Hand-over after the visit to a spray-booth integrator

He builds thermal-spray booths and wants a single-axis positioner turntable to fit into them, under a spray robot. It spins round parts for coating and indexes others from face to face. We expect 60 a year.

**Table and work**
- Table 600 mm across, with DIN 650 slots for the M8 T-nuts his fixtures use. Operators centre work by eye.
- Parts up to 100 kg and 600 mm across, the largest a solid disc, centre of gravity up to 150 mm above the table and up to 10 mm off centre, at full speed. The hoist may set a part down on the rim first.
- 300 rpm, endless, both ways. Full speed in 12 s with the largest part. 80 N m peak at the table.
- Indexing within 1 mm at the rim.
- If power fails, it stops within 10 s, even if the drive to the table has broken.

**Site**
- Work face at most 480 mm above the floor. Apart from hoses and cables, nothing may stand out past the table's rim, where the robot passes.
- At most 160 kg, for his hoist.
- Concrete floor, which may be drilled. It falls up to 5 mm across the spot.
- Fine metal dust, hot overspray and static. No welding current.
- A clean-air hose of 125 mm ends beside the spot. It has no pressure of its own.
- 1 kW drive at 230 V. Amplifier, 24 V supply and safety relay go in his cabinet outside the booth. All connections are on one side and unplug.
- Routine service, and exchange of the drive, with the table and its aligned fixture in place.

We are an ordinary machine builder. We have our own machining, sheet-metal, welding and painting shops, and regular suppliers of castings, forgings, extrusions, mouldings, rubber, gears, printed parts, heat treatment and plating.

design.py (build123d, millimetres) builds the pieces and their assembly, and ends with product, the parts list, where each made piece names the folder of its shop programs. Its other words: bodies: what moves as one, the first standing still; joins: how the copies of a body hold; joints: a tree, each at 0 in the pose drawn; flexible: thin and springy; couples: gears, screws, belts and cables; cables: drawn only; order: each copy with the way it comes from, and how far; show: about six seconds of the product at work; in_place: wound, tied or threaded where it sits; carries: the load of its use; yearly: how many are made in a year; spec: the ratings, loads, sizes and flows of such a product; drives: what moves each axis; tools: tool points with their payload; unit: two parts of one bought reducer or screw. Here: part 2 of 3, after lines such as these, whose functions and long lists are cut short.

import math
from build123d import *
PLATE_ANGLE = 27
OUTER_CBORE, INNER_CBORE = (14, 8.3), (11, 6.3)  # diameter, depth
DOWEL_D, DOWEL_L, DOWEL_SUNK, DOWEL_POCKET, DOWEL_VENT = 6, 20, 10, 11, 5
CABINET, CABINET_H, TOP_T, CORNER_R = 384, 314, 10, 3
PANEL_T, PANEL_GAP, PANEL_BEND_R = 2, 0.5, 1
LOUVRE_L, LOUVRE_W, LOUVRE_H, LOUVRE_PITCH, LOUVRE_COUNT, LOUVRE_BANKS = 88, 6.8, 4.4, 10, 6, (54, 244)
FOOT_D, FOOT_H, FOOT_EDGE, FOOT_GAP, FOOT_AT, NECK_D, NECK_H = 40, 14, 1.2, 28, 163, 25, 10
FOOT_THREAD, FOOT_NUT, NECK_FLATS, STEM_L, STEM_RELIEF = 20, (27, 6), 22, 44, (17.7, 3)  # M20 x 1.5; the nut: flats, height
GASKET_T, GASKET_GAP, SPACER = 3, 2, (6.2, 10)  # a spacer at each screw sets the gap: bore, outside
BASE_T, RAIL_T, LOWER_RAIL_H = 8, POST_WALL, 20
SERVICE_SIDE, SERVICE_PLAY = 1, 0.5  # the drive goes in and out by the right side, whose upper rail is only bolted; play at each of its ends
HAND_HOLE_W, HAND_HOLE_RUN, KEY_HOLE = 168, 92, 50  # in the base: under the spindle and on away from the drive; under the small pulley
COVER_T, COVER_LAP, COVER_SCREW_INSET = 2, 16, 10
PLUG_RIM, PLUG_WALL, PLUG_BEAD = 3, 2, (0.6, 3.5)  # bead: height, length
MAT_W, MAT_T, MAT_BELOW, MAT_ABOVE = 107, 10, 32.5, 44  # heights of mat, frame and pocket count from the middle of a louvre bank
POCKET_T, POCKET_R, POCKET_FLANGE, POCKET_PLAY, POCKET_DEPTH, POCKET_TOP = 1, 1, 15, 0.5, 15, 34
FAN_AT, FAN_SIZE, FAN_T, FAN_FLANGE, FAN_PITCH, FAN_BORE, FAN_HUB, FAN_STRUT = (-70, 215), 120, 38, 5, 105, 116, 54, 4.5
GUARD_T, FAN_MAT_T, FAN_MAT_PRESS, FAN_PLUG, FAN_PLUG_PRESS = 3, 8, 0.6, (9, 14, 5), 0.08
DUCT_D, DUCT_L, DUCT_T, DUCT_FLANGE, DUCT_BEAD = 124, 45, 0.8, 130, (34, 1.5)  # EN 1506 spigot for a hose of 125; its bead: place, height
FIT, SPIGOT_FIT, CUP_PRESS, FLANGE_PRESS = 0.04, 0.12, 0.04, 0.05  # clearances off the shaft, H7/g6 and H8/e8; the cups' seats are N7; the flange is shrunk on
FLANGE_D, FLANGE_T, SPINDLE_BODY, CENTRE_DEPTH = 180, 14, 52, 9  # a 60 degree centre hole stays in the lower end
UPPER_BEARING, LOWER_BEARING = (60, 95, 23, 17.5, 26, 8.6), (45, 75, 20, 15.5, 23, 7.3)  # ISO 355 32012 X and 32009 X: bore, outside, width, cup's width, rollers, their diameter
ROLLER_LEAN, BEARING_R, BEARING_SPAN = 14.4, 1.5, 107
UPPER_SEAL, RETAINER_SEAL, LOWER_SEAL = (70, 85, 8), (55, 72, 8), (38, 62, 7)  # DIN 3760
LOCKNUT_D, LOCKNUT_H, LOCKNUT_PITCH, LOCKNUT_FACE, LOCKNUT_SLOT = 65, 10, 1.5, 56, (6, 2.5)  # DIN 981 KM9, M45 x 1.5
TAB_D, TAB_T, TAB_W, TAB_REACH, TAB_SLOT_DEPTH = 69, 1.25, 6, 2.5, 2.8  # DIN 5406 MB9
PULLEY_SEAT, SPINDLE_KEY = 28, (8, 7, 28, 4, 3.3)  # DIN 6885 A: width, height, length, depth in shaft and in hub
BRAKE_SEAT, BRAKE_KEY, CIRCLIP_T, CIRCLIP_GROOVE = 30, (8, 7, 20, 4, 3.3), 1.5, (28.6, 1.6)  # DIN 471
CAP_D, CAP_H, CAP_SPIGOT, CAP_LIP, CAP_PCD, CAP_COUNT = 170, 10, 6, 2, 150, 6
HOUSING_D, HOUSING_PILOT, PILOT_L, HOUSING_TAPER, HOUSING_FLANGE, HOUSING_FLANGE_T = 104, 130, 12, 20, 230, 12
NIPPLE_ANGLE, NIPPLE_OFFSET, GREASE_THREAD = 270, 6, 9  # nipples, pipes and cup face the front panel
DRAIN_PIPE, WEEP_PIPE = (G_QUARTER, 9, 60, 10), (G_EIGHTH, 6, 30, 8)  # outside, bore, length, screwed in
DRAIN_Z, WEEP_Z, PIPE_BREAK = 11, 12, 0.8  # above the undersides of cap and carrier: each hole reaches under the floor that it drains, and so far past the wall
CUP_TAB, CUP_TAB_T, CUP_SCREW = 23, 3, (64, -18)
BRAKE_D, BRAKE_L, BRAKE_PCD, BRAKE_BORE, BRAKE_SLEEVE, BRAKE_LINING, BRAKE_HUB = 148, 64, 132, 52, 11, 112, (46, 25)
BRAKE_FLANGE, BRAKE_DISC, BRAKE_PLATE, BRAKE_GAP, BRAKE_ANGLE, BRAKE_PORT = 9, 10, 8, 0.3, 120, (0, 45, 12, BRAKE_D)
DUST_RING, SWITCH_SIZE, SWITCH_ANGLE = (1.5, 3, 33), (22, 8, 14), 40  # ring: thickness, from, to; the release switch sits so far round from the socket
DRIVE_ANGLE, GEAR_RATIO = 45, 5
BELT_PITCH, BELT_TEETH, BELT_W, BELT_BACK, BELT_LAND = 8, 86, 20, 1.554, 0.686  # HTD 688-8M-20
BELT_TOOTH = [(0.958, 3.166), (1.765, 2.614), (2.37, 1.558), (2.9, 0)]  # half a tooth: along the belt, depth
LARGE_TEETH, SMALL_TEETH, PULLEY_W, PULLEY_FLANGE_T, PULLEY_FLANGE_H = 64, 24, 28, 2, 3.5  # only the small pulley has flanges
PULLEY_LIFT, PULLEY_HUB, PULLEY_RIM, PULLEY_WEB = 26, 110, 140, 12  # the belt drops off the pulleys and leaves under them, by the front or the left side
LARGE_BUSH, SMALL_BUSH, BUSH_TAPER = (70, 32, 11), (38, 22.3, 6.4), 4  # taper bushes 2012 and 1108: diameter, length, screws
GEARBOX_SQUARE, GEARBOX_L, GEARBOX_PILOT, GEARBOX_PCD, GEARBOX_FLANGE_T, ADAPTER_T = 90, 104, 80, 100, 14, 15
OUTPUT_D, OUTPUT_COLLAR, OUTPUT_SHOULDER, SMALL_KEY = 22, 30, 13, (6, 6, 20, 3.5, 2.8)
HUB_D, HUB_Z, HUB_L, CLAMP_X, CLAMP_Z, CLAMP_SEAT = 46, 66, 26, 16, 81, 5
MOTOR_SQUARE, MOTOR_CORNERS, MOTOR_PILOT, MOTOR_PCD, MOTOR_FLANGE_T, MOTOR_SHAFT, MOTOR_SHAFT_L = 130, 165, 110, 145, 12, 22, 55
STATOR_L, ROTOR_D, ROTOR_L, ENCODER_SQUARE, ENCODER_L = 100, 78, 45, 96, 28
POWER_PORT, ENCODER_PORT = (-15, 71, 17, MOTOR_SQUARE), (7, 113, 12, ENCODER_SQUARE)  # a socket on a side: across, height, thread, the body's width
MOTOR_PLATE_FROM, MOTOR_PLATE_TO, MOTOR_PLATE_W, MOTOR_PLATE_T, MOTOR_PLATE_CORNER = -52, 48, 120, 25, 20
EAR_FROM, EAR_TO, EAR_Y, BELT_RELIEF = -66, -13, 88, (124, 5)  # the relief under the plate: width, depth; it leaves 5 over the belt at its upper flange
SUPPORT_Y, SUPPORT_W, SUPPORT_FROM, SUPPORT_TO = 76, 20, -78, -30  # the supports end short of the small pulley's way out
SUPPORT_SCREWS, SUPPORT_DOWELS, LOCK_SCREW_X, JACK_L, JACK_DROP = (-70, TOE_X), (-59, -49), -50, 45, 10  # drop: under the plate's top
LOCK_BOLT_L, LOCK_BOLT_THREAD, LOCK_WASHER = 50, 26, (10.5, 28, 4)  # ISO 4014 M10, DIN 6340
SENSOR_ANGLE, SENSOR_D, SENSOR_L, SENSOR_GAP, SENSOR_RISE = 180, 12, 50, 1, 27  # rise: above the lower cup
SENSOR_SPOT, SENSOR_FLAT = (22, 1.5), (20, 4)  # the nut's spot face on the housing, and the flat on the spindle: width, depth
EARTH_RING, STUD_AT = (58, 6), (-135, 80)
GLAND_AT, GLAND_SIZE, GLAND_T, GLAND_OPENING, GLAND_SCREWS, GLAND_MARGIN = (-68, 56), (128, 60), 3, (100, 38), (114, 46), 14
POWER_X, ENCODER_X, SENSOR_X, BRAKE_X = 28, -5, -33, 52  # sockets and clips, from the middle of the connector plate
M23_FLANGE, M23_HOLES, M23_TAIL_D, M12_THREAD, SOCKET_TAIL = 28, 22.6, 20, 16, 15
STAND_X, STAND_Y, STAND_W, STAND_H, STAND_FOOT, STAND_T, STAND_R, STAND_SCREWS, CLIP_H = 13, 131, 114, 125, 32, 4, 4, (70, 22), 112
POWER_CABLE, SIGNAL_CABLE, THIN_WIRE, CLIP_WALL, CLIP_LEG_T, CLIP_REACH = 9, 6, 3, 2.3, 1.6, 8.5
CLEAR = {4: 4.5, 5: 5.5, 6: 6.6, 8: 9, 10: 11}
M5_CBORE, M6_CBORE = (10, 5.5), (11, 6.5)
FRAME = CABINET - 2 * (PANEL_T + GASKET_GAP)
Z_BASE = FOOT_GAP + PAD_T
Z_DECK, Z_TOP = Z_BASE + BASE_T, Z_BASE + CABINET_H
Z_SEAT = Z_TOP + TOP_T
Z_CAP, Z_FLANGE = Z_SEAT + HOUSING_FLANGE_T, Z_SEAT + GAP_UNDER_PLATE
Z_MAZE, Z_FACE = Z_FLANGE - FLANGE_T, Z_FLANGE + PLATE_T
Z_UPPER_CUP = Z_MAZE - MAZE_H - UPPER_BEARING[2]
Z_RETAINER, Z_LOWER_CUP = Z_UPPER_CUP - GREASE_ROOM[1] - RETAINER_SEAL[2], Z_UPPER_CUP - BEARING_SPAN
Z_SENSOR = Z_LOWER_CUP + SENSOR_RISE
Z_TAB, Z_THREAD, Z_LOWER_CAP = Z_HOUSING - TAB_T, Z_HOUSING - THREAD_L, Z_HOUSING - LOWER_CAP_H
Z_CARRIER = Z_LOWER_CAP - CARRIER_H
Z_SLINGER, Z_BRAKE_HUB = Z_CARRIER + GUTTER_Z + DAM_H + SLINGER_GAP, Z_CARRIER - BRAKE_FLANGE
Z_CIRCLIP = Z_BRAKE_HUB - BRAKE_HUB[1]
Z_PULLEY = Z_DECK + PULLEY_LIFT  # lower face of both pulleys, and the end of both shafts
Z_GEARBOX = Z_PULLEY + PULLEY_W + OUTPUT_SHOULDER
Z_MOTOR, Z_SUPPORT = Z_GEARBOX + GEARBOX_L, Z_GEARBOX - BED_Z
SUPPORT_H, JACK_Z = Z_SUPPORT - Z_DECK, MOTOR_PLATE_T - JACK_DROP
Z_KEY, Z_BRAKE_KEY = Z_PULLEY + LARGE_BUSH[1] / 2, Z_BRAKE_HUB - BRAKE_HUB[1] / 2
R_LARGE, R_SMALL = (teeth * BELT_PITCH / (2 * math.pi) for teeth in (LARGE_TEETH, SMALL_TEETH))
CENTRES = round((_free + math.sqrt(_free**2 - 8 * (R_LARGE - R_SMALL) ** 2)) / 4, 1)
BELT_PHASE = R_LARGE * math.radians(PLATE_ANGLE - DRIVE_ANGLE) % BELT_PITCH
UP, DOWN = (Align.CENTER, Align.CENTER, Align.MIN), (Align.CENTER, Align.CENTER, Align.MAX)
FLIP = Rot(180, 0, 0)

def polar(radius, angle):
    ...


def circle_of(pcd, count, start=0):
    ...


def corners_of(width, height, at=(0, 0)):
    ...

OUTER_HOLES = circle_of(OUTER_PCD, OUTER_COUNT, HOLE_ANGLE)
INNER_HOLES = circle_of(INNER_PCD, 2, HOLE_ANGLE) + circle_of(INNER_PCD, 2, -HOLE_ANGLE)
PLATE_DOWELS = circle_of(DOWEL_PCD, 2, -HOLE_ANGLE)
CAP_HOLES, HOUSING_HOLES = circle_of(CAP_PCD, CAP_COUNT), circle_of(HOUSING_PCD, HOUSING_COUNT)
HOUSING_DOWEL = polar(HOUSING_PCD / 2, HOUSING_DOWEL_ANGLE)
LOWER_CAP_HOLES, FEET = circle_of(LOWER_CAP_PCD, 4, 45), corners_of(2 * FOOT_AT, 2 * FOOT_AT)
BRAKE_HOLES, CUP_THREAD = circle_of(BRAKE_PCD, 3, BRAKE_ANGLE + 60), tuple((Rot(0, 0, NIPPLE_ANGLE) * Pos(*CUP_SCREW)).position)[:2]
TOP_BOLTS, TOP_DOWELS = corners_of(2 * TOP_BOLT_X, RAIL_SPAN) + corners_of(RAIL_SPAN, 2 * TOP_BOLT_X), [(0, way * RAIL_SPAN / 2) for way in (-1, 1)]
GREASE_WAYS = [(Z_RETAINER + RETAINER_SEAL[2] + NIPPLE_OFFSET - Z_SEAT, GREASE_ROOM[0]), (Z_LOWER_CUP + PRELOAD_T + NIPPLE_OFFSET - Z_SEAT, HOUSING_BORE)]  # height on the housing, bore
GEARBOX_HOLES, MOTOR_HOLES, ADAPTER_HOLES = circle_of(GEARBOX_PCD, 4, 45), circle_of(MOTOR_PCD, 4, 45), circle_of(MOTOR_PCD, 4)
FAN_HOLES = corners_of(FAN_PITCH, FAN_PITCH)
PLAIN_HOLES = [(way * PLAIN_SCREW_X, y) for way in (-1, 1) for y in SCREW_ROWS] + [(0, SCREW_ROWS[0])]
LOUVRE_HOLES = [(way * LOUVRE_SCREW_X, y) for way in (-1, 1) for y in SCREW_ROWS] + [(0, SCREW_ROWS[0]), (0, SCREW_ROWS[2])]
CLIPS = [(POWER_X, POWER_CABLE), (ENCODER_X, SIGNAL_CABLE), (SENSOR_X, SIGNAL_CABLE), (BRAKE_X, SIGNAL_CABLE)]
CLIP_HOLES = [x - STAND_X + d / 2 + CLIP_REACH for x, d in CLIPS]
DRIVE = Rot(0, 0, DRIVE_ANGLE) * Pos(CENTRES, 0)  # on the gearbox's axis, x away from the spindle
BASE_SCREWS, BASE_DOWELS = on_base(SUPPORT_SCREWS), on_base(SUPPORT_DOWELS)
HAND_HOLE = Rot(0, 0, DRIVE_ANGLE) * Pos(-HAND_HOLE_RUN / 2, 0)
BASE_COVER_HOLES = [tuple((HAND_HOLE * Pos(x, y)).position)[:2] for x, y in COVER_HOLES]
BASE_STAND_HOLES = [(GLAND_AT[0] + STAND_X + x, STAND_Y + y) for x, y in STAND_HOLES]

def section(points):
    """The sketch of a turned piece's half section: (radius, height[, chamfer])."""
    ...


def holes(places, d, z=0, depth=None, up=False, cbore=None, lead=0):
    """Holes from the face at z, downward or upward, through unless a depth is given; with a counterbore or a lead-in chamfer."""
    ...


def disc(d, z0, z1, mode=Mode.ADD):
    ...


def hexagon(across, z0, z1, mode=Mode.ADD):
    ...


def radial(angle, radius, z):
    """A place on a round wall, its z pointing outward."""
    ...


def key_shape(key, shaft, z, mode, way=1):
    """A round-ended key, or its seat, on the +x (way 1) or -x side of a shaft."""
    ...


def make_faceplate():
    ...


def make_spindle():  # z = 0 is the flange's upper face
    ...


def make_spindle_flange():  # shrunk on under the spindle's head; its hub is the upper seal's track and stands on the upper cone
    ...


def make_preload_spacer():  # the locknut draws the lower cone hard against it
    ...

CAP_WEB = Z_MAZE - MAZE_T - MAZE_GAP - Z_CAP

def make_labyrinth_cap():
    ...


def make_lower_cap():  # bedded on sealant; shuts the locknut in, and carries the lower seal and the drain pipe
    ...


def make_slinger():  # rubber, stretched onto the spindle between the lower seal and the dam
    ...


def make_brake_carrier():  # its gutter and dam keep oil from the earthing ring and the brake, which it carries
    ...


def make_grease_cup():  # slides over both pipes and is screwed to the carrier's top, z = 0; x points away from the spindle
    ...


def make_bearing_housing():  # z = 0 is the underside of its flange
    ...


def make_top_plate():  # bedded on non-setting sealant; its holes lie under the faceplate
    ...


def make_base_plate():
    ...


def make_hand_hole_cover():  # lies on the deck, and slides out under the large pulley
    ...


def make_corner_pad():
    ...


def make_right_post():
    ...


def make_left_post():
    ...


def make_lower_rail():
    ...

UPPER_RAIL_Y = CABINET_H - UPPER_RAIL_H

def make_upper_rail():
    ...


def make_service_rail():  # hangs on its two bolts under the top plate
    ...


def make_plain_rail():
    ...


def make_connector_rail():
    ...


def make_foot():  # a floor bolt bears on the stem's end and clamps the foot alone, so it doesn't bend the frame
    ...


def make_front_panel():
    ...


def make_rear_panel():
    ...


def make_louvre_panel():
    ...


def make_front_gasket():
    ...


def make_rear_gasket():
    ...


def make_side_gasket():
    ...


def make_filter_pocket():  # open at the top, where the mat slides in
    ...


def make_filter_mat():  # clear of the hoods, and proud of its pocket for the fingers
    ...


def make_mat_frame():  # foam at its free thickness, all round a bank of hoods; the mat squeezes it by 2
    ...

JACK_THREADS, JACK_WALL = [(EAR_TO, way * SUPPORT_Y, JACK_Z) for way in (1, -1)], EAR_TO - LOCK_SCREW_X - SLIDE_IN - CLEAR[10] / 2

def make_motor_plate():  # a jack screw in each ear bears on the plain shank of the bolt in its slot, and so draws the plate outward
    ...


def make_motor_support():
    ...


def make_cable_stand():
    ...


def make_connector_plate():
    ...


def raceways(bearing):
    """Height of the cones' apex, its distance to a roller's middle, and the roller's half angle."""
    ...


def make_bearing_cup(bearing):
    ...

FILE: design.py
def make_bearing_cone(bearing):  # cone, rollers and cage turn as one
    (apex, reach, half), (bore, outside, width, _, count, roller) = raceways(bearing), bearing
    slope, long = math.tan(math.radians(ROLLER_LEAN) - half), 0.68 * width
    low, high = 0.13 * width, 0.81 * width  # the raceway lies between two ribs
    r_low, r_high = ((z - apex) * slope + 0.05 for z in (low, high))
    small, large = r_low + 0.12 * roller, r_high + 0.35 * roller
    cage = (bore + outside) / 4 + 0.25 * roller
    flare = 0.41 * width * math.tan(math.radians(ROLLER_LEAN))
    with BuildPart() as cone:
        with Locations((0, 0, (low + high) / 2)):
            Cone(cage - flare, cage + flare, 0.82 * width)
            Cone(cage - flare - 1, cage + flare - 1, 0.82 * width, mode=Mode.SUBTRACT)
        with Locations(*[Rot(0, 0, 360 * k / count) * Pos(0, 0, apex) * Rot(0, ROLLER_LEAN, 0) * Pos(0, 0, reach) for k in range(count)]):
            Cone((reach - long / 2) * math.tan(half), (reach + long / 2) * math.tan(half), long)
        revolve(section([(bore / 2, 0, 0.5), (small, 0), (small, low), (r_low, low), (r_high, high), (large, high), (large, width), (bore / 2, width, 1)]), Axis.Z)
    return cone.part


def make_shaft_seal(seal, dust_lip=False):
    r, room, w = seal[0] / 2, (seal[1] - seal[0]) / 2, seal[2]
    case = [(0.93, 0), (1, 0.1), (1, 0.9), (0.93, 1), (0.76, 1), (0.72, 0.95), (0.72, 0.28)]
    lips = [(0.3, 0.28), (0.25, 0.42), (0.3, 0.56), (0.4, 0.62), (0.4, 0.72), (0.36, 0.88), (0.3, 0.95), (0.23, 0.95), (0, 0.72), (0.205, 0.28), *[(0.2, 0.19), (0, 0.1), (0, 0.04)] * dust_lip, (0.22, 0)]
    with BuildPart() as ring:
        revolve(section([(r + a * room, b * w) for a, b in case] + [(r + a * w, b * w) for a, b in lips]), Axis.Z)
    return ring.part


def make_locknut():
    with BuildPart() as nut:
        revolve(section([(LOWER_BEARING[0] / 2, 0), (LOCKNUT_FACE / 2, 0), (LOCKNUT_D / 2, -2.3), (LOCKNUT_D / 2, -LOCKNUT_H, 0.5), (LOWER_BEARING[0] / 2, -LOCKNUT_H)]), Axis.Z)
        with PolarLocations(LOCKNUT_D / 2, 4):
            Box(2 * LOCKNUT_SLOT[1], LOCKNUT_SLOT[0], 3 * LOCKNUT_H, mode=Mode.SUBTRACT)
    return nut.part


def make_tab_washer():
    bore, tab, bent = LOWER_BEARING[0] / 2, LOCKNUT_SLOT[0] - 0.4, LOCKNUT_D / 2 - LOCKNUT_SLOT[1] + 0.2
    with BuildPart() as washer:
        with BuildSketch():
            Circle(LOCKNUT_FACE / 2)
            with PolarLocations(TAB_D / 2 - 5, 16, 360 / 17, 360 * 16 / 17):
                Rectangle(9.6, tab)
            Rectangle(bent + TAB_T, tab, align=(Align.MIN, Align.CENTER))
            Circle(bore + 0.1, mode=Mode.SUBTRACT)
            with Locations((bore - TAB_REACH, 0)):
                Rectangle(4, TAB_W - 0.2, align=(Align.MIN, Align.CENTER))
        extrude(amount=TAB_T)
        with Locations((bent + TAB_T / 2, 0)):  # the tab that is bent into the nut's slot
            Box(TAB_T, tab, 4, align=DOWN)
    return washer.part


def make_circlip():
    inner, lug, gap = CIRCLIP_GROOVE[0] / 2, 5, 4.2
    with BuildPart() as ring:
        with BuildSketch():
            with Locations((0, 0.7)):
                Circle(inner + 2.8)  # it thins toward its lugs
            Rectangle(gap + 8, inner + lug, align=(Align.CENTER, Align.MAX))
            Circle(inner + lug, mode=Mode.INTERSECT)
            Circle(inner, mode=Mode.SUBTRACT)
            Rectangle(gap, inner + 2 * lug, align=(Align.CENTER, Align.MAX), mode=Mode.SUBTRACT)
        extrude(amount=CIRCLIP_T)
        holes([(way * (gap / 2 + 2), -inner - lug / 2) for way in (1, -1)], 2, up=True)
    return ring.part


def make_grease_nipple():
    with BuildPart() as nipple:
        revolve(section([(0, -5.5), (3, -5.5, 0.6), (3, 3), (2.45, 4.4), (2.45, 5.8), (3.25, 6.8), (3.25, 7.9), (1.6, 10.5), (0, 10.5)]), Axis.Z)
        with BuildSketch():
            RegularPolygon(7 / 2, 6, major_radius=False, rotation=30)
        extrude(amount=3)
        disc(2, 10, 11, Mode.SUBTRACT)
        with Locations((0, 0, 9.6)):
            Sphere(0.9)  # the ball that closes it
        disc(2.5, -5.5, 3, Mode.SUBTRACT)
    return nipple.part


def make_pipe_nipple(pipe):  # z = 0 is the wall that it is screwed into
    outside, bore, length, inside = pipe
    with BuildPart() as tube:
        revolve(section([(bore / 2, -inside), (outside / 2, -inside, 0.8), (outside / 2, length - inside, 0.8), (bore / 2, length - inside)]), Axis.Z)
    return tube.part


# ---- Bought: belt drive. Pulleys and bushes stand on z = 0, keyway toward +x
def belt_point(s, h):
    """The point s along the belt, anticlockwise from the far side of the large pulley, and h outside its pitch line."""
    s %= BELT_PITCH * BELT_TEETH
    if s > BELT_PITCH * BELT_TEETH / 2:
        x, y = belt_point(-s, h)
        return x, -y
    lean = math.asin((R_LARGE - R_SMALL) / CENTRES)
    wrap, span = R_LARGE * (math.pi / 2 + lean), CENTRES * math.cos(lean)
    if s < wrap:
        return polar(R_LARGE + h, 180 + math.degrees(s / R_LARGE))
    if s < wrap + span:
        return (R_LARGE + h) * math.sin(lean) + (s - wrap) * math.cos(lean), (s - wrap) * math.sin(lean) - (R_LARGE + h) * math.cos(lean)
    x, y = polar(R_SMALL + h, math.degrees((s - BELT_PITCH * BELT_TEETH / 2) / R_SMALL))
    return CENTRES + x, y


def make_belt():  # its round teeth are drawn with flats
    tooth = [(-along, depth) for along, depth in BELT_TOOTH[::-1]] + BELT_TOOTH
    lean = math.degrees(math.asin((R_LARGE - R_SMALL) / CENTRES))
    (x1, y1), (x2, y2) = (polar(r + BELT_BACK, 90 - lean) for r in (R_LARGE, R_SMALL))
    with BuildPart() as belt:
        with BuildSketch():
            with BuildLine():
                ThreePointArc((x1, y1), (-R_LARGE - BELT_BACK, 0), (x1, -y1))
                Line((x1, -y1), (CENTRES + x2, -y2))
                ThreePointArc((CENTRES + x2, -y2), (CENTRES + R_SMALL + BELT_BACK, 0), (CENTRES + x2, y2))
                Line((CENTRES + x2, y2), (x1, y1))
            make_face()
            Polygon(*[belt_point(BELT_PHASE + k * BELT_PITCH + along, -BELT_LAND - depth) for k in range(BELT_TEETH) for along, depth in tooth], align=None, mode=Mode.SUBTRACT)
        extrude(amount=BELT_W / 2, both=True)
    return belt.part


def bush_cone(bush, mode):
    Cone(bush[0] / 2, bush[0] / 2 - bush[1] * math.tan(math.radians(BUSH_TAPER)), bush[1], align=UP, mode=mode)


def bush_screws(bush):
    """The two screws lie half in the bush and half in the pulley."""
    return circle_of(bush[0] - 2, 2, 90)


def pulley(teeth, bush, flanged):
    tip = teeth * BELT_PITCH / (2 * math.pi) - BELT_LAND
    with BuildSketch() as groove:
        Polygon((0.5, 3.25), (-3.45, 2.4), (-3.45, -2.4), (0.5, -3.25), align=None)
        fillet(groove.vertices().sort_by(Axis.X)[:2], 2.2)
    with BuildPart() as wheel:
        with BuildSketch():
            Circle(tip)
            with PolarLocations(tip, teeth):
                add(groove.sketch, mode=Mode.SUBTRACT)
        extrude(amount=PULLEY_W)
        if flanged:
            disc(2 * (tip + PULLEY_FLANGE_H), 0, PULLEY_FLANGE_T)
            disc(2 * (tip + PULLEY_FLANGE_H), PULLEY_W - PULLEY_FLANGE_T, PULLEY_W)
            disc(bush[0], bush[1], PULLEY_W, Mode.SUBTRACT)
        else:
            disc(PULLEY_RIM, PULLEY_WEB, PULLEY_W, Mode.SUBTRACT)
            disc(PULLEY_HUB, 0, bush[1])
        bush_cone(bush, Mode.SUBTRACT)
        holes(bush_screws(bush), bush[2], depth=0.75 * bush[1], up=True)
    return wheel.part


def make_large_pulley():
    return pulley(LARGE_TEETH, LARGE_BUSH, flanged=False)


def make_small_pulley():
    return pulley(SMALL_TEETH, SMALL_BUSH, flanged=True)


def make_taper_bush(bush, bore, key):
    with BuildPart() as sleeve:
        bush_cone(bush, Mode.ADD)
        holes([(0, 0)], bore, bush[1], lead=0.5)
        Box(bore / 2 + key[4], key[0], bush[1], align=(Align.MIN, Align.CENTER, Align.MIN), mode=Mode.SUBTRACT)
        Box(bush[0], 1.5, bush[1], align=(Align.MAX, Align.CENTER, Align.MIN), mode=Mode.SUBTRACT)  # the slit
        holes(bush_screws(bush), bush[2], depth=0.65 * bush[1], up=True)
    return sleeve.part


def make_bush_screw(bush):
    with BuildPart() as screw:
        disc(bush[2], 0, 0.65 * bush[1])
        hexagon(bush[2] / 2, 0, bush[2] / 2, Mode.SUBTRACT)
    return screw.part


def make_key(key):
    with BuildPart() as bar:
        key_shape(key, 2 * key[3], 0, Mode.ADD)
    return bar.part


# ---- Bought: planetary gearbox and servo. z = 0 is each one's mounting face, the shaft points down
def motor_flange(z, turn=0):
    with BuildSketch(Plane.XY.offset(z)) as sketch:
        Rectangle(MOTOR_SQUARE, MOTOR_SQUARE, rotation=turn)
        Circle(MOTOR_CORNERS / 2, mode=Mode.INTERSECT)
    return sketch.sketch


def make_gearbox_case():  # its adapter is turned so that the motor stands square in the cabinet's corner
    with BuildPart() as case:
        with BuildSketch():
            RectangleRounded(GEARBOX_SQUARE, GEARBOX_SQUARE, 12)
        extrude(amount=GEARBOX_FLANGE_T)
        disc(GEARBOX_PILOT - FIT, -10, GEARBOX_L)
        chamfer(case.edges().group_by(Axis.Z)[0], 1)
        extrude(motor_flange(GEARBOX_L, DRIVE_ANGLE), amount=-ADAPTER_T)
        disc(OUTPUT_COLLAR + 0.06, -10, 22, Mode.SUBTRACT)
        disc(66, 21.95, 42.55, Mode.SUBTRACT)  # room of the planet stage
        disc(35.06, 42, HUB_Z, Mode.SUBTRACT)
        disc(HUB_D + 10, HUB_Z - 0.05, GEARBOX_L, Mode.SUBTRACT)
        holes([(0, 0)], MOTOR_PILOT, GEARBOX_L, 7, lead=0.5)
        holes(GEARBOX_HOLES, CLEAR[6], depth=GEARBOX_FLANGE_T, up=True)
        holes(ADAPTER_HOLES, 8, GEARBOX_L, ADAPTER_T)
        with Locations(Location((CLAMP_X, 0, CLAMP_Z), (-90, 0, 0))):  # the key reaches the input clamp here
            Cylinder(5.5, GEARBOX_PILOT, align=UP, mode=Mode.SUBTRACT)
    return case.part


OUTPUT_END = -OUTPUT_SHOULDER - PULLEY_W
OUTPUT_KEY_Z = OUTPUT_END + 2 + SMALL_KEY[2] / 2


def make_gearbox_output():
    with BuildPart() as shaft:
        revolve(section([(0, OUTPUT_END), (OUTPUT_D / 2, OUTPUT_END, 1), (OUTPUT_D / 2, -OUTPUT_SHOULDER), (OUTPUT_COLLAR / 2, -OUTPUT_SHOULDER), (OUTPUT_COLLAR / 2, 22),
                         (32, 22), (32, 42.5), (8, 42.5), (8, 27), (0, 27)]), Axis.Z)
        key_shape(SMALL_KEY, OUTPUT_D, OUTPUT_KEY_Z, Mode.SUBTRACT)
    return shaft.part


def make_gearbox_input():
    top = HUB_Z + HUB_L
    with BuildPart() as hub:
        disc(15, 28, 43)  # sun pinion
        disc(35, 42.6, HUB_Z)
        disc(HUB_D, HUB_Z, top)
        holes([(0, 0)], MOTOR_SHAFT, top, top - GEARBOX_L + MOTOR_SHAFT_L + 1, lead=0.5)
        with Locations((0, 0, top)):
            Box(HUB_D, 1.5, HUB_L - 4, align=(Align.MIN, Align.CENTER, Align.MAX), mode=Mode.SUBTRACT)  # the slit
            Box(MOTOR_SHAFT / 2 + SMALL_KEY[4], SMALL_KEY[0], HUB_L, align=(Align.MAX, Align.CENTER, Align.MAX), mode=Mode.SUBTRACT)
        with Locations(Location((CLAMP_X, CLAMP_SEAT, CLAMP_Z), (-90, 0, 0))):
            Cylinder(4.6, HUB_D, align=UP, mode=Mode.SUBTRACT)
            Cylinder(CLEAR[5] / 2, CLAMP_SEAT, align=DOWN, mode=Mode.SUBTRACT)
            Cylinder(5 / 2, HUB_D, align=DOWN, mode=Mode.SUBTRACT)
    return hub.part


def port_place(port):
    return Location((port[0], port[3] / 2 + 4, port[1]), (-90, 0, 0))


def side_socket(port):
    with Locations(port_place(port)):
        Box(port[2] + 3, port[2] + 3, 5, align=DOWN)
        Cylinder(port[2] / 2, 10, align=UP)
        Cylinder(port[2] / 2 - 1.5, 10, align=UP, mode=Mode.SUBTRACT)
        with Locations((0, port[2] / 2 - 1.5)):  # coding rib
            Box(1.5, 2, 10, align=UP)


ROTOR_Z = (STATOR_L - ROTOR_L) / 2


def make_servo_stator():
    with BuildPart() as stator:
        extrude(motor_flange(0), amount=MOTOR_FLANGE_T)
        with BuildSketch():
            Rectangle(MOTOR_SQUARE, MOTOR_SQUARE)
            with GridLocations(MOTOR_SQUARE, MOTOR_SQUARE, 2, 2):  # the corners are relieved for the flange screws
                RectangleRounded(46, 46, 9, mode=Mode.SUBTRACT)
        extrude(amount=STATOR_L)
        disc(MOTOR_PILOT - FIT, -6, 0)
        disc(30.06, -6, STATOR_L, Mode.SUBTRACT)
        disc(ROTOR_D + 1.5, ROTOR_Z - 0.05, ROTOR_Z + ROTOR_L + 0.05, Mode.SUBTRACT)
        holes(MOTOR_HOLES, CLEAR[8], MOTOR_FLANGE_T)
        side_socket(POWER_PORT)
    return stator.part


def make_servo_rotor():
    with BuildPart() as rotor:
        disc(MOTOR_SHAFT, -MOTOR_SHAFT_L, 0)
        chamfer(rotor.edges().group_by(Axis.Z)[0], 0.8)
        key_shape(SMALL_KEY, MOTOR_SHAFT, HUB_Z + HUB_L / 2 - GEARBOX_L, Mode.ADD, way=-1)
        disc(30, -6, STATOR_L)
        disc(ROTOR_D, ROTOR_Z, ROTOR_Z + ROTOR_L)  # core and magnets
        disc(14, STATOR_L, STATOR_L + 8)
        disc(32, STATOR_L + 8, STATOR_L + 10)  # code disc
    return rotor.part


def make_servo_encoder():
    with BuildPart() as encoder:
        with BuildSketch(Plane.XY.offset(STATOR_L)):
            RectangleRounded(ENCODER_SQUARE, ENCODER_SQUARE, 24)
        extrude(amount=ENCODER_L)
        disc(80, STATOR_L, STATOR_L + ENCODER_L - 4, Mode.SUBTRACT)
        with Locations((0, 20, STATOR_L + 11)):  # reading head
            Box(16, 20, ENCODER_L - 15, align=UP)
        side_socket(ENCODER_PORT)
    return encoder.part


# ---- Bought: spring brake. z = 0 is its mounting face
def make_brake_body():  # flange, armature plate and coil as one, with the plate drawn in as when the table runs
    plate, screws = BRAKE_FLANGE + BRAKE_DISC + BRAKE_GAP, circle_of(BRAKE_PCD, 3, 30)
    with BuildPart() as body:
        disc(BRAKE_D, 0, BRAKE_FLANGE)
        with Locations(*screws):  # the screws draw up on these sleeves, which set the air gap
            Cylinder(BRAKE_SLEEVE / 2, plate, align=UP)
        disc(BRAKE_D - 1, plate, plate + BRAKE_PLATE)
        disc(BRAKE_D, plate + BRAKE_PLATE, BRAKE_L)
        chamfer(body.edges().group_by(Axis.Z)[-1], 1.5)
        holes([(0, 0)], BRAKE_BORE, depth=BRAKE_L, up=True)
        holes(screws, CLEAR[6], BRAKE_L, BRAKE_L, cbore=M6_CBORE)
        side_socket(BRAKE_PORT)
    return body.part


def make_brake_disc():  # the lined disc floats on the splines of its keyed hub, drawn as one
    low = BRAKE_FLANGE + BRAKE_GAP / 2
    with BuildPart() as rotor:
        disc(BRAKE_LINING, low, low + BRAKE_DISC)
        disc(BRAKE_HUB[0], BRAKE_FLANGE, BRAKE_FLANGE + BRAKE_HUB[1])
        holes([(0, 0)], BRAKE_SEAT + FIT, BRAKE_FLANGE, up=True, lead=0.6)
        Box(BRAKE_SEAT / 2 + BRAKE_KEY[4], BRAKE_KEY[0], BRAKE_L, align=(Align.MIN, Align.CENTER, Align.MIN), mode=Mode.SUBTRACT)
    return rotor.part


def make_brake_dust_ring():  # a rubber band over the disc's slot and the air gap
    with BuildPart() as band:
        disc(BRAKE_D + 2 * DUST_RING[0], *DUST_RING[1:])
        disc(BRAKE_D, *DUST_RING[1:], Mode.SUBTRACT)
    return band.part


def make_brake_switch():  # closes when the armature is drawn in; its plunger inside the body isn't drawn
    with BuildPart() as switch:
        with Locations((0, BRAKE_D / 2, BRAKE_PORT[1])):
            Box(SWITCH_SIZE[0], 2 * SWITCH_SIZE[1], SWITCH_SIZE[2])
        fillet(switch.edges().filter_by(Axis.Z).group_by(Axis.Y)[-1], 2)
        disc(BRAKE_D, 0, BRAKE_L, Mode.SUBTRACT)
    return switch.part


# ---- Bought: fan, which blows toward -z, with its guard, filter and hose spigot
FAN_SOCKET = Pos(0, -FAN_SIZE / 2, FAN_PLUG[2] / 2 + 1.5)


def make_fan_plug(less=0):
    with BuildPart() as plug:
        with BuildSketch(Plane.XZ) as keyed:
            Rectangle(FAN_PLUG[0] - less, FAN_PLUG[2] - less)
            chamfer(keyed.vertices().group_by(Axis.Y)[-1], 1.5)
        extrude(amount=FAN_PLUG[1])
    return plug.part


def make_fan_frame():
    with BuildPart() as frame:
        with BuildSketch(Plane.XY, Plane.XY.offset(FAN_T - FAN_FLANGE)):
            RectangleRounded(FAN_SIZE, FAN_SIZE, 6)
        extrude(amount=FAN_FLANGE)
        disc(FAN_SIZE - 0.4, 0, FAN_T)
        with Locations(FAN_SOCKET * Pos(0, -3)):
            Box(FAN_PLUG[0] + 3, 9, FAN_PLUG[2] + 3)
        with Locations(FAN_SOCKET):
            add(make_fan_plug(FAN_PLUG_PRESS), mode=Mode.SUBTRACT)
        disc(FAN_BORE, 0, FAN_T, Mode.SUBTRACT)
        disc(FAN_HUB, 0, FAN_STRUT)
        with PolarLocations(0, 4):
            Box(FAN_BORE / 2 + 1, FAN_STRUT, FAN_STRUT, align=(Align.MIN, Align.CENTER, Align.MIN))
        holes(FAN_HOLES, 4.3, up=True)
    return frame.part


def make_fan_rotor():  # its blades are drawn flat
    low, high, tip = FAN_STRUT + 0.4, FAN_T - 1, FAN_BORE / 2 - 1.5
    with BuildPart() as rotor:
        with Locations(*[Rot(0, 0, 72 * k) * Location((FAN_HUB / 3, 0, (low + high) / 2), (38, 0, 0)) for k in range(5)]):
            Box(tip, 34, 1.5, align=(Align.MIN, Align.CENTER, Align.CENTER))
        disc(FAN_HUB, low, high)
        disc(2 * tip, low, high, Mode.INTERSECT)
    return rotor.part


def grille(z, thickness):
    """Slots 6 wide, which keep a finger out."""
    with BuildSketch(Plane.XY.offset(z)) as slots:
        with GridLocations(FAN_BORE / 2, 8, 2, 14):
            Rectangle(FAN_BORE / 2 - 2, 6)
        Circle(FAN_BORE / 2, mode=Mode.INTERSECT)
    extrude(slots.sketch, amount=thickness, mode=Mode.SUBTRACT)


def make_fan_guard():
    with BuildPart() as guard:
        Box(FAN_SIZE, FAN_SIZE, GUARD_T, align=UP)
        grille(0, GUARD_T)
        holes(FAN_HOLES, CLEAR[4], up=True)
    return guard.part


def make_fan_filter():  # pushed into the spigot as far as the guard
    with BuildPart() as mat:
        disc(DUCT_D - 2 * DUCT_T + FAN_MAT_PRESS, 0, FAN_MAT_T)
    return mat.part


def make_duct_spigot():  # the hose's clip sits behind the bead
    r, (bead, high) = DUCT_D / 2, DUCT_BEAD
    wall = [(r, 0), (r, bead - 2 * high), (r + high, bead), (r, bead + 2 * high), (r, DUCT_L)]
    with BuildPart() as spigot:
        with BuildSketch():
            RectangleRounded(DUCT_FLANGE, DUCT_FLANGE, 6)
            Circle(r - DUCT_T, mode=Mode.SUBTRACT)
        extrude(amount=DUCT_T)
        revolve(section(wall + [(radius - DUCT_T, z) for radius, z in wall[::-1]]), Axis.Z)
        holes(FAN_HOLES, CLEAR[4], up=True)
    return spigot.part


# ---- Bought: plugs, sockets, sensor, earthing ring and clips
PLUG_BEND, PLUG_ARM, FIBRE_D = 22, 38, 44


def plug_nose(thread):
    disc(thread + 5, 0, 14)
    disc(thread, 0, 10, Mode.SUBTRACT)
    disc(thread - 3.2, 2, 10)
    with Locations((0, thread / 2 - 1.5, 2)):  # coding groove
        Box(1.7, 2.2, 8, align=UP, mode=Mode.SUBTRACT)


def make_angled_plug(thread):
    with BuildPart() as plug:
        plug_nose(thread)
        disc(thread + 2, 14, PLUG_BEND + thread / 2 + 1)
        with Locations(Location((0, 0, PLUG_BEND), (-90, 0, 0))):
            Cylinder(thread / 2, PLUG_ARM, align=UP)
    return plug.part


def make_home_sensor():
    with BuildPart() as sensor:
        disc(SENSOR_D, 0, SENSOR_L)
        chamfer(sensor.edges().group_by(Axis.Z)[0], 0.5)
        disc(SENSOR_D - 3, SENSOR_L - 9, SENSOR_L, Mode.SUBTRACT)
        with Locations((0, SENSOR_D / 2 - 1.5, SENSOR_L - 9)):  # coding rib
            Box(1.5, 2, 9, align=UP)
    return sensor.part


def make_power_socket():
    with BuildPart() as socket:
        with BuildSketch():
            RectangleRounded(M23_FLANGE, M23_FLANGE, 3)
        extrude(amount=3)
        disc(M23_TAIL_D, -SOCKET_TAIL, 0)
        disc(23, 3, 22)
        disc(20, 8, 22, Mode.SUBTRACT)
        holes(corners_of(M23_HOLES, M23_HOLES), 3.2, 3)
        with Locations((0, 0, 8)):
            with PolarLocations(5.5, 4, 90, 180, endpoint=True):  # phases and earth
                Cylinder(1, 10, align=UP)
            with PolarLocations(6.5, 4, -45, 90, endpoint=True):  # the brake's coil and switch
                Cylinder(0.5, 10, align=UP)
            with Locations((0, 10)):  # coding rib
                Box(2, 2, 14, align=UP)
    return socket.part


def make_signal_socket(pins):
    with BuildPart() as socket:
        disc(M12_THREAD, -SOCKET_TAIL, 0)
        disc(20, 0, 4)
        disc(12, -5, 4, Mode.SUBTRACT)
        disc(8.4, -5, 3.5)
        holes([(0, 0), *circle_of(5.5, pins - 1, 45)], 1, 3.5, 7)
        with Locations((0, 4.2, -5)):  # coding groove
            Box(0.9, 0.8, 9, align=UP, mode=Mode.SUBTRACT)
    return socket.part


def make_earthing_ring():
    return make_washer(FIBRE_D, *EARTH_RING)


def make_earthing_fibres():  # they lie on the spindle and last as long as its bearings
    return make_washer(LOWER_SEAL[0], FIBRE_D, EARTH_RING[1] / 3)


def make_key_hole_plug():  # its bead snaps out behind the base plate
    r, (bead, lead) = KEY_HOLE / 2, PLUG_BEAD
    with BuildPart() as plug:
        revolve(section([(0, PLUG_WALL), (r + PLUG_RIM, PLUG_WALL, 0.5), (r + PLUG_RIM, 0), (r, 0), (r, -BASE_T), (r + bead, -BASE_T - bead), (r - bead, -BASE_T - lead),
                         (r - PLUG_WALL, -BASE_T - lead), (r - PLUG_WALL, 0), (0, 0)]), Axis.Z)
    return plug.part

def make_p_clip(cable):
    r, screw = cable / 2 + CLIP_WALL, cable / 2 + CLIP_REACH
    with BuildPart() as clip:
        with BuildSketch(Plane.XZ):
            with Locations((0, r)):
                Circle(r)
            Rectangle(screw + 5, CLIP_LEG_T, align=(Align.MIN, Align.MIN))
            with Locations((0, r)):
                Circle(cable / 2, mode=Mode.SUBTRACT)
        extrude(amount=6, both=True)
        holes([(screw, 0)], CLEAR[4], up=True)
    return clip.part


TAG_T, TAG_L, TAG_AXIS = 0.8, 21.5, 2.45


def make_ring_terminal():
    with BuildPart() as tag:
        with BuildSketch():
            Circle(6)
            Rectangle(12, 3.4, align=(Align.MIN, Align.CENTER))
            Circle(3.2, mode=Mode.SUBTRACT)
        extrude(amount=TAG_T)
        with Locations(Location((11, 0, TAG_AXIS), (0, 90, 0))):
            Cylinder(TAG_AXIS - 0.05, TAG_L - 11, align=UP)
    return tag.part


# ---- Bought: fasteners
CAP_HEADS = {3: (5.5, 2.5), 4: (7, 3), 5: (8.5, 4), 6: (10, 5), 8: (13, 6), 10: (16, 8)}  # ISO 4762: diameter, key
BUTTON_HEADS = {4: (7.6, 2.2, 2.5), 5: (9.5, 2.75, 3), 6: (10.5, 3.3, 4)}  # ISO 7380: diameter, height, key
PANEL_SCREW_L, PANEL_SCREW_FLANGE = 12, (13.6, 1.2)  # ISO 7380-2
HEX_HEADS, NUTS = {6: (10, 4), 8: (13, 5.3), 10: (16, 6.4)}, {4: (7, 3.2, 5), 6: (10, 5.2, 7)}  # ISO 4017: flats, height; ISO 4032: flats, height, and with a nylon insert
M6_NUT_H, WASHER_T = NUTS[6][1], 1.6


def shank(d, length):
    revolve(section([(0, 0), (d / 2, 0), (d / 2, -length, min(0.6, 0.12 * d)), (0, -length)]), Axis.Z)


def make_cap_screw(d, length):
    head, key = CAP_HEADS[d]
    with BuildPart() as screw:
        revolve(section([(0, 0), (head / 2, 0), (head / 2, d, d / 10), (0, d)]), Axis.Z)
        shank(d, length)
        hexagon(key, 0.45 * d, d, Mode.SUBTRACT)
    return screw.part


def make_button_screw(d, length, flange=None):
    head, high, key = BUTTON_HEADS[d]
    rim = flange[1] if flange else 0.15 * high
    with BuildPart() as screw:
        with BuildSketch(Plane.XZ):
            with BuildLine():
                Polyline((0.62 * key, high), (0, high), (0, 0), (head / 2, 0), (head / 2, rim))
                RadiusArc((head / 2, rim), (0.62 * key, high), -0.55 * head)
            make_face()
        revolve(axis=Axis.Z)
        if flange:
            revolve(section([(0, 0), (flange[0] / 2, 0), (flange[0] / 2, rim, 0.4), (0, rim)]), Axis.Z)
        shank(d, length)
        hexagon(key, 0.35 * high, high, Mode.SUBTRACT)
    return screw.part


def make_bolt(d, length):
    with BuildPart() as bolt:
        hexagon(HEX_HEADS[d][0], 0, HEX_HEADS[d][1])
        shank(d, length)
    return bolt.part


def make_nut(d, across, high):
    with BuildPart() as nut:
        hexagon(across, 0, high)
        cone = min(0.05 * across, high / 4)
        revolve(section([(d / 2, 0), (across / 2, 0), (0.58 * across, cone), (0.58 * across, high - cone), (across / 2, high), (d / 2, high)]), Axis.Z, mode=Mode.INTERSECT)
    return nut.part


def make_locking_nut(d):
    across, high, top = NUTS[d]
    with BuildPart() as nut:
        add(make_nut(d, across, high))
        revolve(section([(d / 2, high), (0.47 * across, high), (0.47 * across, top, 0.07 * across), (d / 2, top)]), Axis.Z)
    return nut.part


def make_washer(bore, outside, thick=WASHER_T):
    with BuildPart() as washer:
        disc(outside, 0, thick)
        holes([(0, 0)], bore, up=True)
    return washer.part


def make_dowel():
    with BuildPart() as pin:
        revolve(section([(0, 0), (DOWEL_D / 2, 0, 0.5), (DOWEL_D / 2, DOWEL_L, 0.5), (0, DOWEL_L)]), Axis.Z)
    return pin.part


# ---- Places
def side(k, depth=0):
    """Side k of the cabinet (0 front, 1 right, 2 rear, 3 left), so far behind the panel's outer face."""
    return Rot(0, 0, 90 * k) * Location(Plane(origin=(0, depth - CABINET / 2, Z_BASE), x_dir=(-1, 0, 0), z_dir=(0, 1, 0)))


def at(z, *turns):
    return Pos(0, 0, z) * Rot(0, 0, sum(turns))


FRAME_DEPTH = PANEL_T + GASKET_GAP
TABLE = Rot(0, 0, PLATE_ANGLE)
OUTPUT = DRIVE * Rot(0, 0, math.degrees(BELT_PHASE / R_SMALL))  # the small pulley's teeth meet the belt's
GEARBOX, MOTOR, MOTOR_PLATE = DRIVE * at(Z_GEARBOX), DRIVE * at(Z_MOTOR, DRIVE_ANGLE), DRIVE * at(Z_SUPPORT)
JACKS = [MOTOR_PLATE * Location(place, (0, 90, 0)) for place in JACK_THREADS]
SUPPORTS = [DRIVE * Pos(0, way * SUPPORT_Y, Z_DECK) for way in (1, -1)]
LOCKS = [place * Pos(LOCK_SCREW_X, 0, SUPPORT_H + MOTOR_PLATE_T) for place in SUPPORTS]
GLAND = side(2, FRAME_DEPTH - GLAND_T) * Pos(*GLAND_AT)
STAND = Pos(GLAND_AT[0] + STAND_X, STAND_Y, Z_DECK)
CLIP_FACE = STAND * Location((0, STAND_T, CLIP_H), (-90, 0, 0))
SENSOR = radial(SENSOR_ANGLE, SPINDLE_BODY / 2 + SENSOR_GAP, Z_SENSOR) * Rot(0, 0, 180)
BRAKE, CUP = at(Z_CARRIER, BRAKE_ANGLE + 90) * FLIP, at(Z_LOWER_CAP, NIPPLE_ANGLE)
FAN, GUARD = side(2, PANEL_T + FAN_T) * Pos(*FAN_AT) * Rot(0, 180, 0), side(2) * Pos(*FAN_AT) * FLIP
STUD = Pos(*STUD_AT, Z_DECK)
TAG = STUD * at(M6_NUT_H, 90)
POWER_PLUG, ENCODER_PLUG, BRAKE_PLUG = MOTOR * port_place(POWER_PORT), MOTOR * port_place(ENCODER_PORT), BRAKE * port_place(BRAKE_PORT)
SENSOR_PLUG = SENSOR * at(SENSOR_L - 10)
PANEL_SPOTS = [(k, x, y) for k in range(4) for x, y in (LOUVRE_HOLES if k % 2 else PLAIN_HOLES)]

if __name__ == "__main__":
    pad, foot, foot_nut = make_corner_pad(), make_foot(), make_nut(FOOT_THREAD, *FOOT_NUT)
    right_post, left_post, lower_rail, plain_rail = make_right_post(), make_left_post(), make_lower_rail(), make_plain_rail()
    louvre_panel, side_gasket, pocket, mat, mat_frame, support = make_louvre_panel(), make_side_gasket(), make_filter_pocket(), make_filter_mat(), make_mat_frame(), make_motor_support()
    panel_screw, m5x10, m4x20 = make_button_screw(6, PANEL_SCREW_L, PANEL_SCREW_FLANGE), make_button_screw(5, 10), make_button_screw(4, 20)
    m3x6, m4x6, m5x16, m5x50, m6x30, m6x70 = make_cap_screw(3, 6), make_cap_screw(4, 6), make_cap_screw(5, 16), make_cap_screw(5, 50), make_cap_screw(6, 30), make_cap_screw(6, 70)
    m8x20, m8x25, m8x30, m10x25 = make_cap_screw(8, 20), make_cap_screw(8, 25), make_cap_screw(8, 30), make_cap_screw(10, 25)
    jack, top_bolt, lock_bolt, m8_washer, lock_washer = make_bolt(6, JACK_L), make_bolt(8, 25), make_bolt(10, LOCK_BOLT_L), make_washer(8.4, 16), make_washer(*LOCK_WASHER)
    m4_locking_nut, m6_locking_nut, m6_nut, socket_nut = make_locking_nut(4), make_locking_nut(6), make_nut(6, *NUTS[6][:2]), make_nut(M12_THREAD, 19, 2.8)
    dowel, nipple, spacer, large_grub, small_grub = make_dowel(), make_grease_nipple(), make_washer(*SPACER, GASKET_GAP), make_bush_screw(LARGE_BUSH), make_bush_screw(SMALL_BUSH)
    signal_clip, m12_plug = make_p_clip(SIGNAL_CABLE), make_angled_plug(SENSOR_D)

    assembly = Compound(children=[
        at(Z_BASE) * make_base_plate(),  # Base plate-1
        *[Pos(x, y) * at(FOOT_GAP, 90 * k) * pad for k, (x, y) in enumerate(FEET)],  # Corner pad
        *[at(Z_BASE, turn) * Pos(FRAME / 2, FRAME / 2) * Rot(0, 0, 180) * right_post for turn in (0, 180)],  # Right post
        *[at(Z_BASE, turn) * Pos(-FRAME / 2, FRAME / 2) * Rot(0, 0, 270) * left_post for turn in (0, 180)],  # Left post
        *[side(k, FRAME_DEPTH) * lower_rail for k in (0, 1, 3)],  # Lower rail
        side(2, FRAME_DEPTH) * make_connector_rail(),  # Connector rail-1
        side(SERVICE_SIDE + 2, FRAME_DEPTH) * Pos(0, UPPER_RAIL_Y) * make_upper_rail(),  # Upper rail-1
        side(SERVICE_SIDE, FRAME_DEPTH) * Pos(0, UPPER_RAIL_Y) * make_service_rail(),  # Service rail-1
        *[side(k, FRAME_DEPTH) * Pos(0, UPPER_RAIL_Y) * plain_rail for k in (0, 2)],  # Plain rail
        at(Z_TOP) * make_top_plate(),  # Top plate-1
        *[Pos(x, y, Z_TOP - DOWEL_SUNK) * dowel for x, y in TOP_DOWELS],  # Top dowel
        *[Pos(x, y, Z_SEAT) * m8_washer for x, y in TOP_BOLTS],  # Top washer
        *[Pos(x, y, Z_SEAT + WASHER_T) * top_bolt for x, y in TOP_BOLTS],  # Top bolt
        *[Pos(x, y) * Rot(0, 0, 45) * foot for x, y in FEET],  # Foot
        *[Pos(x, y, Z_DECK) * foot_nut for x, y in FEET],  # Foot locknut
        HAND_HOLE * at(Z_DECK) * make_hand_hole_cover(),  # Hand hole cover-1
        *[Pos(x, y, Z_DECK + COVER_T) * m5x10 for x, y in BASE_COVER_HOLES],  # Cover screw
        DRIVE * at(Z_BASE) * FLIP * make_key_hole_plug(),  # Key hole plug-1

        at(Z_FACE) * TABLE * make_faceplate(),  # Faceplate-1
        *[TABLE * Pos(x, y, Z_FACE - OUTER_CBORE[1]) * m8x30 for x, y in OUTER_HOLES],  # Faceplate screw M8
        *[TABLE * Pos(x, y, Z_FACE - INNER_CBORE[1]) * m6x30 for x, y in INNER_HOLES],  # Faceplate screw M6
        *[TABLE * Pos(x, y, Z_FLANGE - DOWEL_SUNK) * dowel for x, y in PLATE_DOWELS],  # Faceplate dowel
        at(Z_FLANGE) * TABLE * make_spindle(),  # Spindle-1
        at(Z_FLANGE) * TABLE * make_spindle_flange(),  # Spindle flange-1
        at(Z_CAP) * make_labyrinth_cap(),  # Labyrinth cap-1
        *[Pos(x, y, Z_SEAT + M5_CBORE[1]) * FLIP * m5x16 for x, y in CAP_HOLES],  # Labyrinth cap screw
        at(Z_CAP + CAP_WEB - CAP_LIP - UPPER_SEAL[2]) * make_shaft_seal(UPPER_SEAL),  # Upper seal-1
        at(Z_UPPER_CUP) * make_bearing_cup(UPPER_BEARING),  # Upper bearing cup-1
        at(Z_UPPER_CUP) * make_bearing_cone(UPPER_BEARING),  # Upper bearing cone-1
        at(Z_RETAINER) * make_shaft_seal(RETAINER_SEAL),  # Grease retainer-1
        at(Z_SEAT) * make_bearing_housing(),  # Bearing housing-1
        *[Pos(x, y, Z_CAP) * m10x25 for x, y in HOUSING_HOLES],  # Housing screw
        Pos(*HOUSING_DOWEL, Z_CAP - DOWEL_L) * dowel,  # Housing dowel-1
        *[radial(NIPPLE_ANGLE, HOUSING_D / 2, Z_SEAT + z) * nipple for z, _ in GREASE_WAYS],  # Grease nipple
        at(Z_LOWER_CUP) * make_preload_spacer(),  # Preload spacer-1
        at(Z_LOWER_CUP) * FLIP * make_bearing_cup(LOWER_BEARING),  # Lower bearing cup-1
        at(Z_LOWER_CUP) * FLIP * make_bearing_cone(LOWER_BEARING),  # Lower bearing cone-1
        at(Z_TAB) * TABLE * make_tab_washer(),  # Tab washer-1
        at(Z_TAB) * TABLE * make_locknut(),  # Spindle locknut-1
        at(Z_LOWER_CAP) * make_lower_cap(),  # Lower cap-1
        at(Z_LOWER_CAP) * make_shaft_seal(LOWER_SEAL, dust_lip=True),  # Lower seal-1
        at(Z_SLINGER) * make_slinger(),  # Slinger-1
        at(Z_CARRIER) * make_brake_carrier(),  # Brake carrier-1
        at(Z_CARRIER) * make_earthing_ring(),  # Earthing ring-1
        at(Z_CARRIER + EARTH_RING[1] / 3) * make_earthing_fibres(),  # Earthing brush-1
        *[Pos(x, y, Z_CARRIER + M5_CBORE[1]) * FLIP * m5x50 for x, y in LOWER_CAP_HOLES],  # Lower cap screw
        radial(NIPPLE_ANGLE, HOUSING_D / 2, Z_LOWER_CAP + DRAIN_Z) * make_pipe_nipple(DRAIN_PIPE),  # Drain pipe-1
        radial(NIPPLE_ANGLE, BRAKE_D / 2, Z_CARRIER + WEEP_Z) * make_pipe_nipple(WEEP_PIPE),  # Weep pipe-1
        CUP * make_grease_cup(),  # Grease cup-1
        CUP * Pos(*CUP_SCREW, CUP_TAB_T) * m5x10,  # Cup screw-1

        TABLE * Pos(BRAKE_SEAT / 2 - BRAKE_KEY[3], 0, Z_BRAKE_KEY) * make_key(BRAKE_KEY),  # Brake key-1
        BRAKE * make_brake_body(),  # Table brake-1
        BRAKE * make_brake_dust_ring(),  # Brake dust ring-1
        BRAKE * Rot(0, 0, -SWITCH_ANGLE) * make_brake_switch(),  # Brake release switch-1
        at(Z_CARRIER) * TABLE * FLIP * make_brake_disc(),  # Brake disc-1
        at(Z_CIRCLIP - CIRCLIP_T) * TABLE * make_circlip(),  # Brake circlip-1
        *[Pos(x, y, Z_CARRIER - BRAKE_L + M6_CBORE[1]) * FLIP * m6x70 for x, y in BRAKE_HOLES],  # Brake screw
        TABLE * Pos(PULLEY_SEAT / 2 - SPINDLE_KEY[3], 0, Z_KEY) * make_key(SPINDLE_KEY),  # Spindle key-1
        at(Z_PULLEY) * TABLE * make_large_pulley(),  # Large pulley-1
        at(Z_PULLEY) * TABLE * make_taper_bush(LARGE_BUSH, PULLEY_SEAT, SPINDLE_KEY),  # Large taper bush-1
        *[TABLE * Pos(x, y, Z_PULLEY) * large_grub for x, y in bush_screws(LARGE_BUSH)],  # Large bush screw
        at(Z_PULLEY + PULLEY_W / 2, DRIVE_ANGLE) * make_belt(),  # Toothed belt-1
        OUTPUT * at(Z_PULLEY) * make_small_pulley(),  # Small pulley-1
        OUTPUT * at(Z_PULLEY) * make_taper_bush(SMALL_BUSH, OUTPUT_D, SMALL_KEY),  # Small taper bush-1
        *[OUTPUT * Pos(x, y, Z_PULLEY) * small_grub for x, y in bush_screws(SMALL_BUSH)],  # Small bush screw
        OUTPUT * Pos(OUTPUT_D / 2 - SMALL_KEY[3], 0, Z_GEARBOX + OUTPUT_KEY_Z) * make_key(SMALL_KEY),  # Gearbox key-1
        GEARBOX * make_gearbox_case(),  # Gearbox case-1
        OUTPUT * at(Z_GEARBOX) * make_gearbox_output(),  # Gearbox output-1
        GEARBOX * make_gearbox_input(),  # Gearbox input-1
        GEARBOX * Location((CLAMP_X, CLAMP_SEAT, CLAMP_Z), (-90, 0, 0)) * m5x16,  # Input clamp screw-1
        *[MOTOR_PLATE * Pos(x, y, BELT_RELIEF[1] + M6_CBORE[1]) * FLIP * m6x30 for x, y in GEARBOX_HOLES],  # Gearbox screw
        *[GEARBOX * Pos(x, y, GEARBOX_FLANGE_T) * m6_locking_nut for x, y in GEARBOX_HOLES],  # Gearbox nut
        MOTOR * make_servo_stator(),  # Servo stator-1
        DRIVE * at(Z_MOTOR) * make_servo_rotor(),  # Servo rotor-1
        MOTOR * make_servo_encoder(),  # Servo encoder-1
        *[MOTOR * Pos(x, y, MOTOR_FLANGE_T) * m8x25 for x, y in MOTOR_HOLES],  # Motor screw
        MOTOR_PLATE * make_motor_plate(),  # Motor plate-1
        *[place * support for place in SUPPORTS],  # Motor support
        *[place * lock_washer for place in LOCKS],  # Motor plate washer
        *[place * at(LOCK_WASHER[2]) * lock_bolt for place in LOCKS],  # Motor plate screw
        *[place * at(LOCK_SCREW_X + 10 / 2 + JACK_L - EAR_TO) * jack for place in JACKS],  # Jack screw
        *[place * m6_nut for place in JACKS],  # Jack nut
        *[Pos(x, y, Z_BASE) * FLIP * m8x20 for x, y in BASE_SCREWS],  # Support screw
        *[Pos(x, y, Z_BASE) * dowel for x, y in BASE_DOWELS],  # Support dowel

        SENSOR * make_home_sensor(),  # Home sensor-1
        radial(SENSOR_ANGLE, HOUSING_D / 2 - SENSOR_SPOT[1], Z_SENSOR) * make_nut(SENSOR_D, 17, 4),  # Sensor nut-1
        SENSOR_PLUG * m12_plug,  # Sensor plug-1
        BRAKE_PLUG * m12_plug,  # Brake plug-1
        STUD * at(-BASE_T) * FLIP * make_bolt(6, 25),  # Earth stud-1
        *[STUD * at(z) * m6_nut for z in (0, M6_NUT_H + TAG_T + WASHER_T)],  # Earth nut
        TAG * make_ring_terminal(),  # Earth terminal-1
        STUD * at(M6_NUT_H + TAG_T) * make_washer(6.4, 12),  # Earth washer-1
        POWER_PLUG * make_angled_plug(POWER_PORT[2]),  # Motor power plug-1
        ENCODER_PLUG * m12_plug,  # Encoder plug-1
        STAND * make_cable_stand(),  # Cable stand-1
        *[Pos(x, y, Z_DECK + STAND_T) * m5x10 for x, y in BASE_STAND_HOLES],  # Stand screw
        CLIP_FACE * Pos(POWER_X - STAND_X, 0) * make_p_clip(POWER_CABLE),  # Power clip-1
        *[CLIP_FACE * Pos(x - STAND_X, 0) * signal_clip for x, _ in CLIPS[1:]],  # Signal clip
        *[CLIP_FACE * Pos(x, 0, CLIP_LEG_T) * m4x6 for x in CLIP_HOLES],  # Clip screw
        GLAND * make_connector_plate(),  # Connector plate-1
        *[GLAND * Pos(x, y) * FLIP * m5x10 for x, y in corners_of(*GLAND_SCREWS)],  # Connector plate screw
        GLAND * Pos(POWER_X, 0) * FLIP * make_power_socket(),  # Power socket-1
        *[GLAND * Pos(x, y, -3) * FLIP * m3x6 for x, y in corners_of(M23_HOLES, M23_HOLES, (POWER_X, 0))],  # Socket screw
        GLAND * Pos(ENCODER_X, 0) * FLIP * make_signal_socket(8),  # Encoder socket-1
        GLAND * Pos(SENSOR_X, 0) * FLIP * make_signal_socket(5),  # Sensor socket-1
        *[GLAND * Pos(x, 0, GLAND_T) * socket_nut for x in (ENCODER_X, SENSOR_X)],  # Socket nut

        side(0) * make_front_panel(),  # Front panel-1
        side(0, PANEL_T) * make_front_gasket(),  # Front gasket-1
        side(2) * make_rear_panel(),  # Rear panel-1
        side(2, PANEL_T) * make_rear_gasket(),  # Rear gasket-1
        FAN * make_fan_frame(),  # Fan frame-1
        FAN * make_fan_rotor(),  # Fan rotor-1
        FAN * FAN_SOCKET * make_fan_plug(),  # Fan plug-1
        GUARD * make_fan_guard(),  # Fan guard-1
        GUARD * at(GUARD_T) * make_fan_filter(),  # Fan filter-1
        GUARD * at(GUARD_T) * make_duct_spigot(),  # Duct spigot-1
        *[GUARD * Pos(x, y, GUARD_T + DUCT_T) * m4x20 for x, y in FAN_HOLES],  # Fan screw
        *[FAN * Pos(x, y, FAN_T - FAN_FLANGE) * FLIP * m4_locking_nut for x, y in FAN_HOLES],  # Fan nut
        *[side(k) * louvre_panel for k in (1, 3)],  # Louvre panel
        *[side(k, PANEL_T) * side_gasket for k in (1, 3)],  # Side gasket
        *[side(k, PANEL_T) * Pos(0, y) * pocket for k in (1, 3) for y in LOUVRE_BANKS],  # Filter pocket
        *[side(k, PANEL_T) * Pos(0, y) * mat_frame for k in (1, 3) for y in LOUVRE_BANKS],  # Mat frame
        *[side(k, PANEL_T + POCKET_DEPTH - MAT_T) * Pos(0, y) * mat for k in (1, 3) for y in LOUVRE_BANKS],  # Filter mat
        *[side(k, PANEL_T) * Pos(x, y) * spacer for k, x, y in PANEL_SPOTS],  # Panel spacer
        *[side(k) * Pos(x, y) * FLIP * panel_screw for k, x, y in PANEL_SPOTS],  # Panel screw
    ])


# ---- Product
def copies(name, *numbers):
    """copies("Foot", 4) are Foot-1 to Foot-4; with two numbers, from the first to the second."""
    return [f"{name}-{k}" for k in range(numbers[0] if len(numbers) > 1 else 1, numbers[-1] + 1)]


def made(name, material, finish, **more):
    return {name: {"folder": name.lower().replace(" ", "_"), "material": material, "finish": finish, **more}}


def unit(name, material, finish, grams, *threads):
    return {"bought": name, "material": material, "finish": finish, "grams": grams, **({"threads": list(threads)} if threads else {})}


def thread(male, d, pitch, start, end):
    return {"male": male, "d": d, "pitch": pitch, "from": list(start), "to": list(end)}


def axial(male, d, pitch, z0, z1, place=(0, 0)):
    return thread(male, d, pitch, (*place, z0), (*place, z1))


def port_thread(port):
    return thread(True, port[2], 1, port_place(port).position, (port_place(port) * Pos(0, 0, 10)).position)


def point(place, *offset):
    return [round(v, 2) for v in (place * Pos(*offset)).position]


def put(names, way=None, travel=None):
    return {"put": [names] if isinstance(names, str) else names, **({"from": [round(v, 5) for v in way], "travel": travel} if way else {})}


def outward(k):
    return (*polar(1, 90 * k - 90), 0)


def cable(d, finish, *stations):
    return {"d": d, "finish": finish, "through": [["frame", [round(v, 2) for v in spot], [round(v, 3) for v in way]] for spot, way in stations]}


def from_socket(x, d, start=None):
    """From a socket's back, round a quarter circle and up through the clip at x."""
    y, z, back = STAND_Y + STAND_T + d / 2 + CLIP_WALL, Z_BASE + GLAND_AT[1], FRAME / 2 + GLAND_T - SOCKET_TAIL
    return [((GLAND_AT[0] + (start or x), back, z), (0, -1, 0)), ((GLAND_AT[0] + x, y, z + back - y), ABOVE), ((GLAND_AT[0] + x, y, Z_DECK + CLIP_H + 8), ABOVE)]
